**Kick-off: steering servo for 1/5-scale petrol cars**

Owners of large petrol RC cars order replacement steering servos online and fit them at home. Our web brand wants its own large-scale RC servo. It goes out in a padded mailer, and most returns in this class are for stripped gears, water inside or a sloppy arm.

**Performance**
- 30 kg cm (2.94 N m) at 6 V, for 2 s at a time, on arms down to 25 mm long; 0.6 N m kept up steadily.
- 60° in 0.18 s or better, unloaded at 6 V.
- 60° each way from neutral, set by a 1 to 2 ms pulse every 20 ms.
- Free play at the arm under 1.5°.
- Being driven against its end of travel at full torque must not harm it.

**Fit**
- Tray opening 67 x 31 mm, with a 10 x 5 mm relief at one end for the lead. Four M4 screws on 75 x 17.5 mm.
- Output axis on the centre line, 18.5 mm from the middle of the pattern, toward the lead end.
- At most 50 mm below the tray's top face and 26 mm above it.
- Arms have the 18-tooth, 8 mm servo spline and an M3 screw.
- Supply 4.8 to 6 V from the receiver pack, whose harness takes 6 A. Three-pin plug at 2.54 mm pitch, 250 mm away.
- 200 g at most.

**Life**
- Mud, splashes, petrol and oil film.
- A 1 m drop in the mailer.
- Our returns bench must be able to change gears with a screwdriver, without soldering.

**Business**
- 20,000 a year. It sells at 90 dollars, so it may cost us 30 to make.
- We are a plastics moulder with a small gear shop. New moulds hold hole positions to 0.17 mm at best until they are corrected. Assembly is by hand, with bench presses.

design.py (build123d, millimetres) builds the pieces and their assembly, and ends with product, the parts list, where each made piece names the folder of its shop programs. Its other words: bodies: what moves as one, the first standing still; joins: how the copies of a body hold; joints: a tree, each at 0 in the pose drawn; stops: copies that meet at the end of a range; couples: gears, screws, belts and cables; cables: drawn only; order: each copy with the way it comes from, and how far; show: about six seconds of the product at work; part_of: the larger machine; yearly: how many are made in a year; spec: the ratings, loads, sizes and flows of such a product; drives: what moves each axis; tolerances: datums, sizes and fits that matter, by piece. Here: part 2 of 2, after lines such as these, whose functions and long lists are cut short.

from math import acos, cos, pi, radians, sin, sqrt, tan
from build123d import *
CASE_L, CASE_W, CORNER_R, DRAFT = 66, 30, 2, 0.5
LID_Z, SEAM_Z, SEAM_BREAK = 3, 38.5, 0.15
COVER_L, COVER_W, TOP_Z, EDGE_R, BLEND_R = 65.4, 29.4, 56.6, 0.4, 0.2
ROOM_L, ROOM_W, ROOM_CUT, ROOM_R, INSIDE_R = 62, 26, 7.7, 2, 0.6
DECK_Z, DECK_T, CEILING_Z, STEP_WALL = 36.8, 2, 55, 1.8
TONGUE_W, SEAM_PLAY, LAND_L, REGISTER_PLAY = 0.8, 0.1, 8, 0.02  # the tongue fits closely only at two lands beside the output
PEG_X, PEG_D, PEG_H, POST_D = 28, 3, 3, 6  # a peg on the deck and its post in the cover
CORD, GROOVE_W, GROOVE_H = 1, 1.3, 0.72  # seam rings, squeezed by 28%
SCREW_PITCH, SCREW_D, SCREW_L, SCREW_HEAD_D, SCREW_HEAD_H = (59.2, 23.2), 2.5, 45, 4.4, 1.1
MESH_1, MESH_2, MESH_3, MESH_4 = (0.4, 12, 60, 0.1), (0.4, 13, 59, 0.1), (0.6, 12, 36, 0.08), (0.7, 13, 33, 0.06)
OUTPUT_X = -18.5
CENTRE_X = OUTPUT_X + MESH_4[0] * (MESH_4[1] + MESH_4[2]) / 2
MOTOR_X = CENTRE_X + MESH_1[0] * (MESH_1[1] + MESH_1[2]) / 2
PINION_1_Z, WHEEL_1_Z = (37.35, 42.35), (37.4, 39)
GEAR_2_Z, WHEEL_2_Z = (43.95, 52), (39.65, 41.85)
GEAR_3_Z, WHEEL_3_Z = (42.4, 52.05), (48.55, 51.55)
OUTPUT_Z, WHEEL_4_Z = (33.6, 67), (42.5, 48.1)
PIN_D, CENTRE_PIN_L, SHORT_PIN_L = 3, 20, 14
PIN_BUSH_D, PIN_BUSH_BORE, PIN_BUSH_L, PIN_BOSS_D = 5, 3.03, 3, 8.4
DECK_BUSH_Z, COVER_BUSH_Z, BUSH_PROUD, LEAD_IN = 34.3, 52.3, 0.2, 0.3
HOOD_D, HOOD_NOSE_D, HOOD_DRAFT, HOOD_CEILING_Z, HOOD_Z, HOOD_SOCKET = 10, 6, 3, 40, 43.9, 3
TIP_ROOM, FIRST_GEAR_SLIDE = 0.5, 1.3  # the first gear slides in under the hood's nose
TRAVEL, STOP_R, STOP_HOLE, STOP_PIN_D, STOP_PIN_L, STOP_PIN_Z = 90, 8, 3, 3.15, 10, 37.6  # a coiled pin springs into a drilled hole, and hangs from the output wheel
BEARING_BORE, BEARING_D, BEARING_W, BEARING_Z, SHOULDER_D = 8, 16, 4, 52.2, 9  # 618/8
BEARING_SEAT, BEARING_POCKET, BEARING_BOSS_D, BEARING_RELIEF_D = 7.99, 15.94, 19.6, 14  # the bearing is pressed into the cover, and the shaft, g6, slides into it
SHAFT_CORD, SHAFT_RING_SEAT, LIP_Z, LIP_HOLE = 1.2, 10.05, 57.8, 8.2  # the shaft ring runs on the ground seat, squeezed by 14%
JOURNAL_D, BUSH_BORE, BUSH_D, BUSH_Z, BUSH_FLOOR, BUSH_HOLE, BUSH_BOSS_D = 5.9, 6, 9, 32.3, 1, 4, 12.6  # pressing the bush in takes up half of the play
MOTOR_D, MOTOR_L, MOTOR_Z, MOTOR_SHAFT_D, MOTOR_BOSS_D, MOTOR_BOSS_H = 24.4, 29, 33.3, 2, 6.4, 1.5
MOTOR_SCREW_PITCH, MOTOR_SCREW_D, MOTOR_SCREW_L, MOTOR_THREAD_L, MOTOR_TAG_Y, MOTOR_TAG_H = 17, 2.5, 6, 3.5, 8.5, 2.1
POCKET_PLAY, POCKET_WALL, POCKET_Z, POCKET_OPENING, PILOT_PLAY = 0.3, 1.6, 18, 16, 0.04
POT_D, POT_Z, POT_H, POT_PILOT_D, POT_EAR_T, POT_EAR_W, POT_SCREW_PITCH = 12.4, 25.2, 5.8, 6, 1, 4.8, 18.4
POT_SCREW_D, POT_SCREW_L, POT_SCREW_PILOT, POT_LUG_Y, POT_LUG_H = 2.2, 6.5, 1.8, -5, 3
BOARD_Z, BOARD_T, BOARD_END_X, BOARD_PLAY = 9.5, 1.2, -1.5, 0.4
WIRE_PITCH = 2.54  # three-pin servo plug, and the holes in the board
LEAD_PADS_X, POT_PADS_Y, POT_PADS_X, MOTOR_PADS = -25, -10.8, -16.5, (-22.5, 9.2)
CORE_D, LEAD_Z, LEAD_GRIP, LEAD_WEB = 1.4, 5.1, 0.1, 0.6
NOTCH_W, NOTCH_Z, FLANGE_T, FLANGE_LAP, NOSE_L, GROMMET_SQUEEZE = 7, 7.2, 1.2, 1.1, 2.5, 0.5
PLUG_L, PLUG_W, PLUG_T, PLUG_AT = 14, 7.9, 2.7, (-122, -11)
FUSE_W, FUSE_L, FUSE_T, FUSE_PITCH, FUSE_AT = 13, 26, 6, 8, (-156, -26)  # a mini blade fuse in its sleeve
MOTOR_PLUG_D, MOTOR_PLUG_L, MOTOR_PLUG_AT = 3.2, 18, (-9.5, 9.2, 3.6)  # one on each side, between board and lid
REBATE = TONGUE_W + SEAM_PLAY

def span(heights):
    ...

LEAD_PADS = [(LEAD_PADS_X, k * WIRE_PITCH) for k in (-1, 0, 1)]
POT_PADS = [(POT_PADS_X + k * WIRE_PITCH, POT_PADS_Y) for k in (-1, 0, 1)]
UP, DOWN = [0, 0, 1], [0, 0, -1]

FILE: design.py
def core(k):
    """The way of one core of the flat lead (-1 orange, 0 red, 1 brown), from the board through the grommet to the plug."""
    def across(x, y, z, heading, roll):
        h, r = radians(heading), radians(roll)
        side = k * CORE_D * cos(r)
        return ["case", [x + side * sin(h), y - side * cos(h), z - k * CORE_D * sin(r)], [cos(h), sin(h), 0]]

    # x, y, z, heading, and how far the ribbon has turned over
    way = [(-ROOM_L / 2 + FLANGE_T + 0.2, 0, LEAD_Z, 180, 0), (-CASE_L / 2 - FLANGE_T - NOSE_L - 0.5, 0, LEAD_Z, 180, 0),
           (-52, -0.8, 4.6, 186, 0), (-66, -2.6, 3.6, 189, 25), (-78, -4.6, 2.6, 182, 58), (-90, -4.2, 2.2, 174, 105), (-102, -3.4, 1.8, 180, 150),
           (-118, -2, 1, 165, 180), (-150, 12, 0.8, 170, 180), (-190, 14, 0.8, 180, 180), (-207, -3, 0.8, 270, 180), (-190, -20, 0.8, 360, 180), (-150, -15, 0.8, 370, 180)]
    plug = ["case", [PLUG_AT[0] + 1, PLUG_AT[1] + k * WIRE_PITCH, PLUG_T / 2], [1, 0, 0]]
    return [["case", [*LEAD_PADS[k + 1], BOARD_Z], DOWN], *[across(*w) for w in way], plug]


def red_core():
    """The middle core in two lengths: it rises out of the ribbon to the fuse, and runs on from there to the plug."""
    lead, (x, y), z = core(0), FUSE_AT, FUSE_T / 2
    return ([*lead[:-2], ["case", [x - 16, y + 7.2, z + 0.6], [1, 0, 0]], ["case", [x - FUSE_PITCH / 2, y - 1, z], [0, -1, 0]]],
            [["case", [x + FUSE_PITCH / 2, y - 1, z], [0, 1, 0]], ["case", [x + 14, y + 12.4, z + 0.4], [1, 0.2, 0]], lead[-1]])


def motor_wire(side):
    """In two lengths: from the board to the plug, and from there to the motor's tag."""
    (pad_x, pad_y), (x, y, z), end = MOTOR_PADS, MOTOR_PLUG_AT, MOTOR_PLUG_L / 2 - 1
    low = MOTOR_Z - MOTOR_L - MOTOR_TAG_H + 0.8
    tail = [(pad_x, pad_y, BOARD_Z, DOWN), (pad_x + 1.5, y, z + 1.7, [0.65, 0, -0.76]), (x - end, y, z, [1, 0, 0])]
    rest = [(x + end, y, z, [1, 0, 0]), (5.2, (y + MOTOR_TAG_Y) / 2, (z + low) / 2, [1, -0.05, -0.05]), (MOTOR_X - 0.2, MOTOR_TAG_Y, low, [1, 0, 0])]
    return [[["case", [px, side * py, pz], [dx, side * dy, dz]] for px, py, pz, (dx, dy, dz) in way] for way in (tail, rest)]


def pot_wire(k):
    """With a loop above the board, about 50 long, so that the board is soldered outside the case and can be lifted out again."""
    x, z = OUTPUT_X + k * WIRE_PITCH, POT_Z - POT_LUG_H
    loop = [([OUTPUT_X + 7, POT_LUG_Y, z - 3.8 + k], [1, 0, 0]), ([OUTPUT_X + 13.5, 2, z - 4.4 + k], [0, 1, -0.1]), ([OUTPUT_X + 9.5, 8.5, z - 5.6 + k], [-1, 0, -0.1]),
            ([OUTPUT_X + 5.5, 3, z - 6.8 + k], [0, -1, -0.1]), ([POT_PADS_X + 2 + 1.5 * k, POT_LUG_Y - 1, z - 7.8], [-0.4, -1, 0])]
    return [["case", [x, POT_LUG_Y, z], DOWN], *[["case", *point] for point in loop], ["case", [*POT_PADS[k + 1], BOARD_Z + BOARD_T], DOWN]]


def seat(x, z, d, within):
    return {"at": [x, 0, z], "d": d, "size": [-within, within], "position": 0.06}


def face(x, y, z, within):
    return {"at": [x, y, z], "place": within}


def idler(name, x):
    return {"name": name, "type": "hinge", "on": "case", "moves": name, "at": [x, 0, DECK_Z], "axis": UP}


def meshing(follows, drive, mesh, between):
    return {"follows": follows, "drive": drive, "ratio": -mesh[2] / mesh[1], "between": between}


MOTOR = "brushed DC motor 24.4 x 29, 6 V, 12000 rpm, stall 27 mNm at 5.9 A, knurled 2 mm shaft"
POTENTIOMETER = "servo potentiometer 5 kOhm, 220 degrees, split 3.5 shaft with two flats, three wires fitted"
BEARING = f"deep-groove ball bearing 618/8, open, {BEARING_BORE}x{BEARING_D}x{BEARING_W}"

product = {
    "name": "Large-scale RC servo, 30 kg cm",
    "yearly": 20000,
    "part_of": "1/5-scale radio-controlled car",
    "pieces": {
        "Gear cover": {"folder": "gear_cover", "material": "PA6-GF30", "finish": "#28282b plastic"},
        "Middle case": {"folder": "middle_case", "material": "PA6-GF30", "finish": "#28282b plastic"},
        "Bottom lid": {"folder": "bottom_lid", "material": "PA6-GF30", "finish": "#28282b plastic"},
        "Label": {"folder": "label", "material": "PET", "finish": "#111111 plastic"},
        "Output gear": {"folder": "output_gear", "material": "case-hardening steel 16MnCr5", "finish": "blackened steel"},
        "Third gear": {"folder": "third_gear", "material": "case-hardening steel 16MnCr5", "finish": "blackened steel"},  # as a moulding powder, MIM 8620
        "Second gear": {"folder": "second_gear", "material": "case-hardening steel 16MnCr5", "finish": "blackened steel"},  # as a moulding powder, MIM 8620
        "First pinion": {"folder": "first_pinion", "material": "case-hardening steel 16MnCr5", "finish": "blackened steel"},
        "First wheel": {"folder": "first_wheel", "material": "brass C360", "finish": "brass"},
        "Motor pinion": {"folder": "motor_pinion", "material": "brass C360", "finish": "brass"},
        "Pin bush": {"folder": "pin_bush", "material": "brass C360", "finish": "brass"},
        "Output bush": {"folder": "output_bush", "material": "acetal (POM)", "finish": "white plastic"},
        "Control board": {"folder": "control_board", "material": "FR4", "finish": "green"},
        "Foam pad": {"folder": "foam_pad", "material": "foam", "finish": "dark grey foam"},  # self-adhesive closed-cell EPDM
        "Grommet": {"folder": "grommet", "material": "rubber NBR", "finish": "black rubber"},
        "Motor": {"bought": MOTOR, "material": "steel", "finish": "zinc steel", "grams": 34,
                  "threads": [{"male": False, "d": MOTOR_SCREW_D, "pitch": 0.45, "from": [0, y, 0], "to": [0, y, -MOTOR_THREAD_L]} for y in (-MOTOR_SCREW_PITCH / 2, MOTOR_SCREW_PITCH / 2)]},
        "Motor rotor": {"bought": MOTOR, "material": "steel", "finish": "steel", "grams": 18},
        "Potentiometer": {"bought": POTENTIOMETER, "material": "PBT-GF30", "finish": "#1f5a46 plastic", "grams": 1.8},
        "Potentiometer shaft": {"bought": POTENTIOMETER, "material": "acetal (POM)", "finish": "black plastic", "grams": 0.2},
        "Bearing inner ring": {"bought": BEARING, "material": "bearing steel 100Cr6", "finish": "steel", "grams": 1},
        "Bearing outer ring": {"bought": BEARING, "material": "bearing steel 100Cr6", "finish": "steel", "grams": 2.1},
        "Centre pin": {"bought": f"hardened dowel pin ISO 8734 {PIN_D}x{CENTRE_PIN_L}", "material": "bearing steel 100Cr6", "finish": "steel"},
        "Short pin": {"bought": f"hardened dowel pin ISO 8734 {PIN_D}x{SHORT_PIN_L}", "material": "bearing steel 100Cr6", "finish": "steel"},
        "Stop pin": {"bought": f"coiled pin, heavy duty, ISO 8748 {STOP_HOLE}x{STOP_PIN_L}", "material": "spring steel", "finish": "steel"},
        "Case screw": {"bought": f"thread-forming screw for plastics {SCREW_D}x{SCREW_L}, low pan head, cross recess", "material": "steel", "finish": "black zinc steel",
                       "threads": [{"male": True, "d": SCREW_D, "pitch": -1.12, "from": [0, 0, 12 - SCREW_L], "to": [0, 0, -SCREW_L]}]},
        "Motor screw, thread lock": {"bought": f"ISO7045 M{MOTOR_SCREW_D}x{MOTOR_SCREW_L}"},
        "Potentiometer screw": {"bought": f"TAPPING {POT_SCREW_D}x{POT_SCREW_L}"},
        "Seam ring": {"bought": f"O-ring 49 x {CORD} NBR, 40 Shore A", "material": "rubber NBR", "finish": "black rubber"},
        "Shaft ring": {"bought": f"O-ring {BEARING_BORE} x {SHAFT_CORD} NBR", "finish": "black rubber", "material": "rubber NBR"},
        "Plug": {"bought": "universal servo plug, 3 crimped gold-plated sockets, 2.54 pitch", "material": "PA6", "finish": "black plastic", "grams": 0.6},
        "Fuse": {"bought": "mini blade fuse 5 A, in two crimped sockets under a glue-lined shrink sleeve", "material": "PA6", "finish": "black plastic", "grams": 3},
        "Motor plug": {"bought": "2 mm gold-plated plug and socket, sleeved", "material": "brass C360", "finish": "black plastic", "grams": 1},
    },
    "bodies": {
        "case": ["Middle case-1"],
        "output": ["Output gear-1", "Stop pin-1", "Bearing inner ring-1", "Potentiometer shaft-1"],
        "third gear": ["Third gear-1"],
        "second gear": ["Second gear-1"],
        "first gear": ["First pinion-1", "First wheel-1"],
        "rotor": ["Motor rotor-1", "Motor pinion-1"],
    },
    # The two gear pins are pushed in and shut in at both ends; they pull out when the gears are changed
    "joins": [
        ["Stop pin-1", "Output gear-1", "press"], ["Bearing outer ring-1", "Gear cover-1", "press"], ["First pinion-1", "First wheel-1", "press"],
        ["Motor pinion-1", "Motor rotor-1", "press"], ["Output bush-1", "Middle case-1", "press"],
        ["Pin bush-1", "Middle case-1", "press"], ["Pin bush-2", "Gear cover-1", "press"], ["Pin bush-3", "Gear cover-1", "press"],
        ["Label-1", "Gear cover-1", "glue"], ["Foam pad-1", "Control board-1", "glue"],
    ],
    "joints": [
        {"name": "output", "type": "hinge", "on": "case", "moves": "output", "at": [OUTPUT_X, 0, BEARING_Z], "axis": UP, "range": [-TRAVEL, TRAVEL]},
        idler("third gear", CENTRE_X), idler("second gear", MOTOR_X), idler("first gear", CENTRE_X), idler("rotor", MOTOR_X),
    ],
    "stops": [{"joint": "output", "at": end, "between": ["Stop pin-1", "Middle case-1"]} for end in (-TRAVEL, TRAVEL)],
    "couples": [
        meshing("third gear", "output", MESH_4, ["Third gear-1", "Output gear-1"]),
        meshing("second gear", "third gear", MESH_3, ["Second gear-1", "Third gear-1"]),
        meshing("first gear", "second gear", MESH_2, ["First pinion-1", "Second gear-1"]),
        meshing("rotor", "first gear", MESH_1, ["Motor pinion-1", "First wheel-1"]),
    ],
    # Through lead, bridge and shunt the stalled motor takes 5.4 A and gives 24.6 mNm: 3.2 N m through 173:1, at the greased train's efficiency of 0.75.
    "drives": [{"joint": "output", "by": ["Motor-1", "Motor rotor-1"], "rated": 2.94, "peak": 3.2, "speed": 417, "brake": False}],
    # Rails: 4.8 to 6 V from the receiver pack, 5.5 A at most and 1.3 A lasting, by the red and brown cores to J1; 3.3 V, 10 mA, from U2 for controller and sensor.
    # Motor: bridge Q1 to Q4, through two wires from M1. U1 switches each transistor singly, with 50 us of dead time, and brakes with both low sides on; no state shorts the supply.
    # Protection: U1 reads shunt R13 through its own amplifier and ends each pulse at 5.5 A, also in a reversal. U1 sums the winding's heat from that current,
    # folds back to 1.3 A (1.7 W) after 2 s of stall, and switches off while its own sensor reads over 85 C.
    # Potentiometer: 3.3 V, wiper and ground through three wires from RV1, read by U1. R11 pulls an open wiper out of range, and U1 then brakes.
    # Command: the orange core to U1, which holds the output within 60 degrees of neutral. A 5 A fuse guards the red core. There is no holding brake or stop button; the car's switch cuts the supply.
    # U1's firmware is left out
    # The lead is one ribbon of 0.33 mm2 cores, 300 long, drawn core by core; the red one is parted at the fuse
    "cables": [
        *[{"d": CORE_D, "finish": f"{colour} plastic", "through": core(k)} for k, colour in ((-1, "#ffb000"), (1, "#5a3430"))],
        *[{"d": CORE_D, "finish": "#e0182d plastic", "through": way} for way in red_core()],
        *[{"d": 1.2, "finish": f"{colour} plastic", "through": way} for side, colour in ((1, "red"), (-1, "black")) for way in motor_wire(side)],
        *[{"d": 0.9, "finish": f"{colour} plastic", "through": pot_wire(k)} for k, colour in ((-1, "red"), (0, "white"), (1, "black"))],
    ],
    "order": [
        {"put": ["Middle case-1"]},
        {"put": ["Pin bush-1", "Output bush-1"], "from": UP, "travel": 12},
        {"group": "motor", "steps": [{"put": ["Motor-1", "Motor rotor-1"]}, {"put": ["Motor pinion-1"], "from": UP, "travel": 6}]},
        {"put": ["@motor"], "from": DOWN, "travel": 42},
        {"put": ["Motor screw, thread lock-1", "Motor screw, thread lock-2"], "from": UP, "travel": 15},
        # The potentiometer comes wired, with its shaft at neutral
        {"put": ["Potentiometer-1", "Potentiometer shaft-1"], "from": DOWN, "travel": 38},
        {"put": ["Potentiometer screw-1", "Potentiometer screw-2"], "from": DOWN, "travel": 32},
        {"group": "first gear", "steps": [{"put": ["First wheel-1"]}, {"put": ["First pinion-1"], "from": UP, "travel": 12}]},
        {"put": ["@first gear"], "path": [[-FIRST_GEAR_SLIDE, 0, 0], [0, 0, 12]]},
        {"put": ["Centre pin-1", "Short pin-1"], "from": UP, "travel": 22},
        {"put": ["Second gear-1"], "from": UP, "travel": 20},
        # Each gear drops on alone; the stop pin, pointing at the lead's end, clocks the output gear to the potentiometer's flats
        {"group": "output gear", "steps": [{"put": ["Output gear-1"]}, {"put": ["Stop pin-1"], "from": DOWN, "travel": 16}]},
        {"put": ["@output gear"], "from": UP, "travel": 25},
        {"put": ["Third gear-1"], "from": UP, "travel": 26},
        # Teeth, pins, shaft ring and the neck under the spline are packed with synthetic PTFE grease here; it is left out
        {"put": ["Seam ring-1"], "from": UP, "travel": 35},
        # The bearing is pressed into the cover by its outer ring, and then slides over the shaft
        {"group": "cover", "steps": [
            {"put": ["Gear cover-1"]},
            {"put": ["Pin bush-2", "Pin bush-3", "Shaft ring-1"], "from": DOWN, "travel": 25},
            {"put": ["Bearing inner ring-1", "Bearing outer ring-1"], "from": DOWN, "travel": 25}]},
        {"put": ["@cover"], "from": UP, "travel": 35},
        {"group": "board", "steps": [{"put": ["Control board-1"]}, {"put": ["Foam pad-1"], "from": DOWN, "travel": 5}]},
        # Board, grommet and plug come in together, on the lead that is threaded and soldered beforehand
        {"put": ["@board"], "from": DOWN, "travel": 20},
        # The motor plugs are joined while the board still hangs out, and are tucked in under it
        {"put": ["Motor plug-1", "Motor plug-2"], "from": DOWN, "travel": 10},
        {"put": ["Grommet-1"], "from": DOWN, "travel": 10},
        {"put": ["Fuse-1", "Plug-1"], "from": UP, "travel": 10},
        {"group": "lid", "steps": [{"put": ["Bottom lid-1"]}, {"put": ["Seam ring-2"], "from": UP, "travel": 8}]},
        {"put": ["@lid"], "from": DOWN, "travel": 10},
        {"put": [f"Case screw-{k}" for k in (1, 2, 3, 4)], "from": DOWN, "travel": 50},
        {"put": ["Label-1"], "from": UP, "travel": 12},
    ],
    # The moulds have taper locks, and their pins are set after the first shots. Both halves of the gear case are measured from the seam, the output's bore and the peg;
    # each end of tongue and rebate is measured from the nearer of these two, and the depth of each ring's groove from its own seam
    "tolerances": {
        "Middle case": {"general": "ISO 2768-mK", "datums": [[0, CASE_W / 2 - 0.7, SEAM_Z], [OUTPUT_X, BUSH_D / 2, BUSH_Z + 1.5], [PEG_X, PEG_D / 2, DECK_Z + 1]], "features": [
            seat(OUTPUT_X, BUSH_Z + 1.5, BUSH_D, 0.045), seat(OUTPUT_X, BUSH_Z - 0.4, POT_PILOT_D + PILOT_PLAY, 0.04),
            seat(CENTRE_X, DECK_BUSH_Z + 1, PIN_BUSH_D, 0.04), seat(MOTOR_X, HOOD_Z - 1.5, PIN_D, 0.035),
            seat(MOTOR_X, MOTOR_Z + 1.2, MOTOR_BOSS_D + PILOT_PLAY, 0.04), seat(PEG_X, DECK_Z + 1, PEG_D, 0.035),
            *[face(OUTPUT_X, side * (ROOM_W / 2 + REBATE), SEAM_Z - 0.8, 0.06) for side in (1, -1)],
            *[face(side * (ROOM_L / 2 + REBATE), 0, SEAM_Z - 0.8, 0.06) for side in (1, -1)],
            face(OUTPUT_X + BUSH_D / 2 - 0.6, 0, BUSH_Z, 0.05), face(CENTRE_X + 2, 0, DECK_BUSH_Z, 0.05), face(MOTOR_X + 2.4, 0, HOOD_Z, 0.05),
            face(0, ROOM_W / 2 + 0.4, DECK_Z - GROOVE_H, 0.04), face(0, ROOM_W / 2 + 0.4, LID_Z + GROOVE_H, 0.04)]},
        "Gear cover": {"general": "ISO 2768-mK", "datums": [[0, COVER_W / 2 - 0.5, SEAM_Z], [OUTPUT_X, BEARING_POCKET / 2, BEARING_Z + 2], [PEG_X, (PEG_D + REGISTER_PLAY) / 2, DECK_Z + 2]], "features": [
            seat(OUTPUT_X, BEARING_Z + 2, BEARING_POCKET, 0.06), seat(OUTPUT_X, LIP_Z - 0.6, SHAFT_RING_SEAT, 0.05), seat(OUTPUT_X, LIP_Z + 1, LIP_HOLE, 0.05),
            *[seat(x, COVER_BUSH_Z + 1.5, PIN_BUSH_D, 0.04) for x in (CENTRE_X, MOTOR_X)], seat(PEG_X, DECK_Z + 2, PEG_D + REGISTER_PLAY, 0.035),
            *[face(OUTPUT_X, side * (ROOM_W / 2 + REBATE - REGISTER_PLAY / 2), SEAM_Z - 0.8, 0.06) for side in (1, -1)],
            *[face(side * (ROOM_L / 2 + TONGUE_W), 0, SEAM_Z - 0.8, 0.06) for side in (1, -1)],
            *[face(x + 2, 0, COVER_BUSH_Z + PIN_BUSH_L, 0.06) for x in (CENTRE_X, MOTOR_X)], face(OUTPUT_X + BEARING_D / 2 - 0.5, 0, BEARING_Z + BEARING_W, 0.06),
            face(0, ROOM_W / 2 + 0.4, DECK_Z, 0.04)]},
        "Bottom lid": {"general": "ISO 2768-mK", "datums": [[SCREW_PITCH[0] / 2, CASE_W / 2 - 0.5, LID_Z]], "features": [face(0, ROOM_W / 2 + 0.4, LID_Z, 0.07)]},
        # Lengths that set the end float
        "Pin bush": {"general": "ISO 2768-mK", "datums": [[2, 0, 0]], "features": [face(2, 0, PIN_BUSH_L, 0.02)]},
        "Output bush": {"general": "ISO 2768-mK", "datums": [[3, 0, 0]], "features": [face(BUSH_HOLE / 2 + 0.5, 0, BUSH_FLOOR, 0.03)]},
        "First pinion": {"general": "ISO 2768-mK", "datums": [[2, 0, 0]], "features": [face(2, 0, span(PINION_1_Z), 0.03)]},
        "Second gear": {"general": "ISO 2768-mK", "datums": [[2.4, 0, GEAR_2_Z[0] - WHEEL_2_Z[0]]], "features": [face(2.4, 0, GEAR_2_Z[1] - WHEEL_2_Z[0], 0.02)]},
        "Third gear": {"general": "ISO 2768-mK", "datums": [[2.4, 0, 0]], "features": [face(2.4, 0, span(GEAR_3_Z), 0.02)]},
        "Output gear": {"general": "ISO 2768-mK", "datums": [[2.3, 0, 0]], "features": [
            face(SHOULDER_D / 2 - 0.3, 0, BEARING_Z - OUTPUT_Z[0], 0.05), {"at": [0, 0, BEARING_Z + 2 - OUTPUT_Z[0]], "d": BEARING_SEAT, "size": [-0.004, 0.005], "ra": 0.4}]},
    },
    "show": [{"move": {"output": 60}, "seconds": 1}, {"move": {"output": -60}, "seconds": 1.5}, {"move": {"output": 85}, "seconds": 1.3},
             {"move": {"output": -85}, "seconds": 1.5}, {"move": {"output": 0}, "seconds": 0.8}],
    "spec": {"grams": 185, "volts": 6, "use": "vehicle", "rpm": 12000, "mates": [["Output gear-1", "M3"]],
             "loads": [{"joint": "output", "newton_metres": 2.94}, {"on": "Output gear-1", "newtons": 118, "way": [0, 1, 0], "at": [OUTPUT_X, 0, OUTPUT_Z[1] - 3]}]},
}
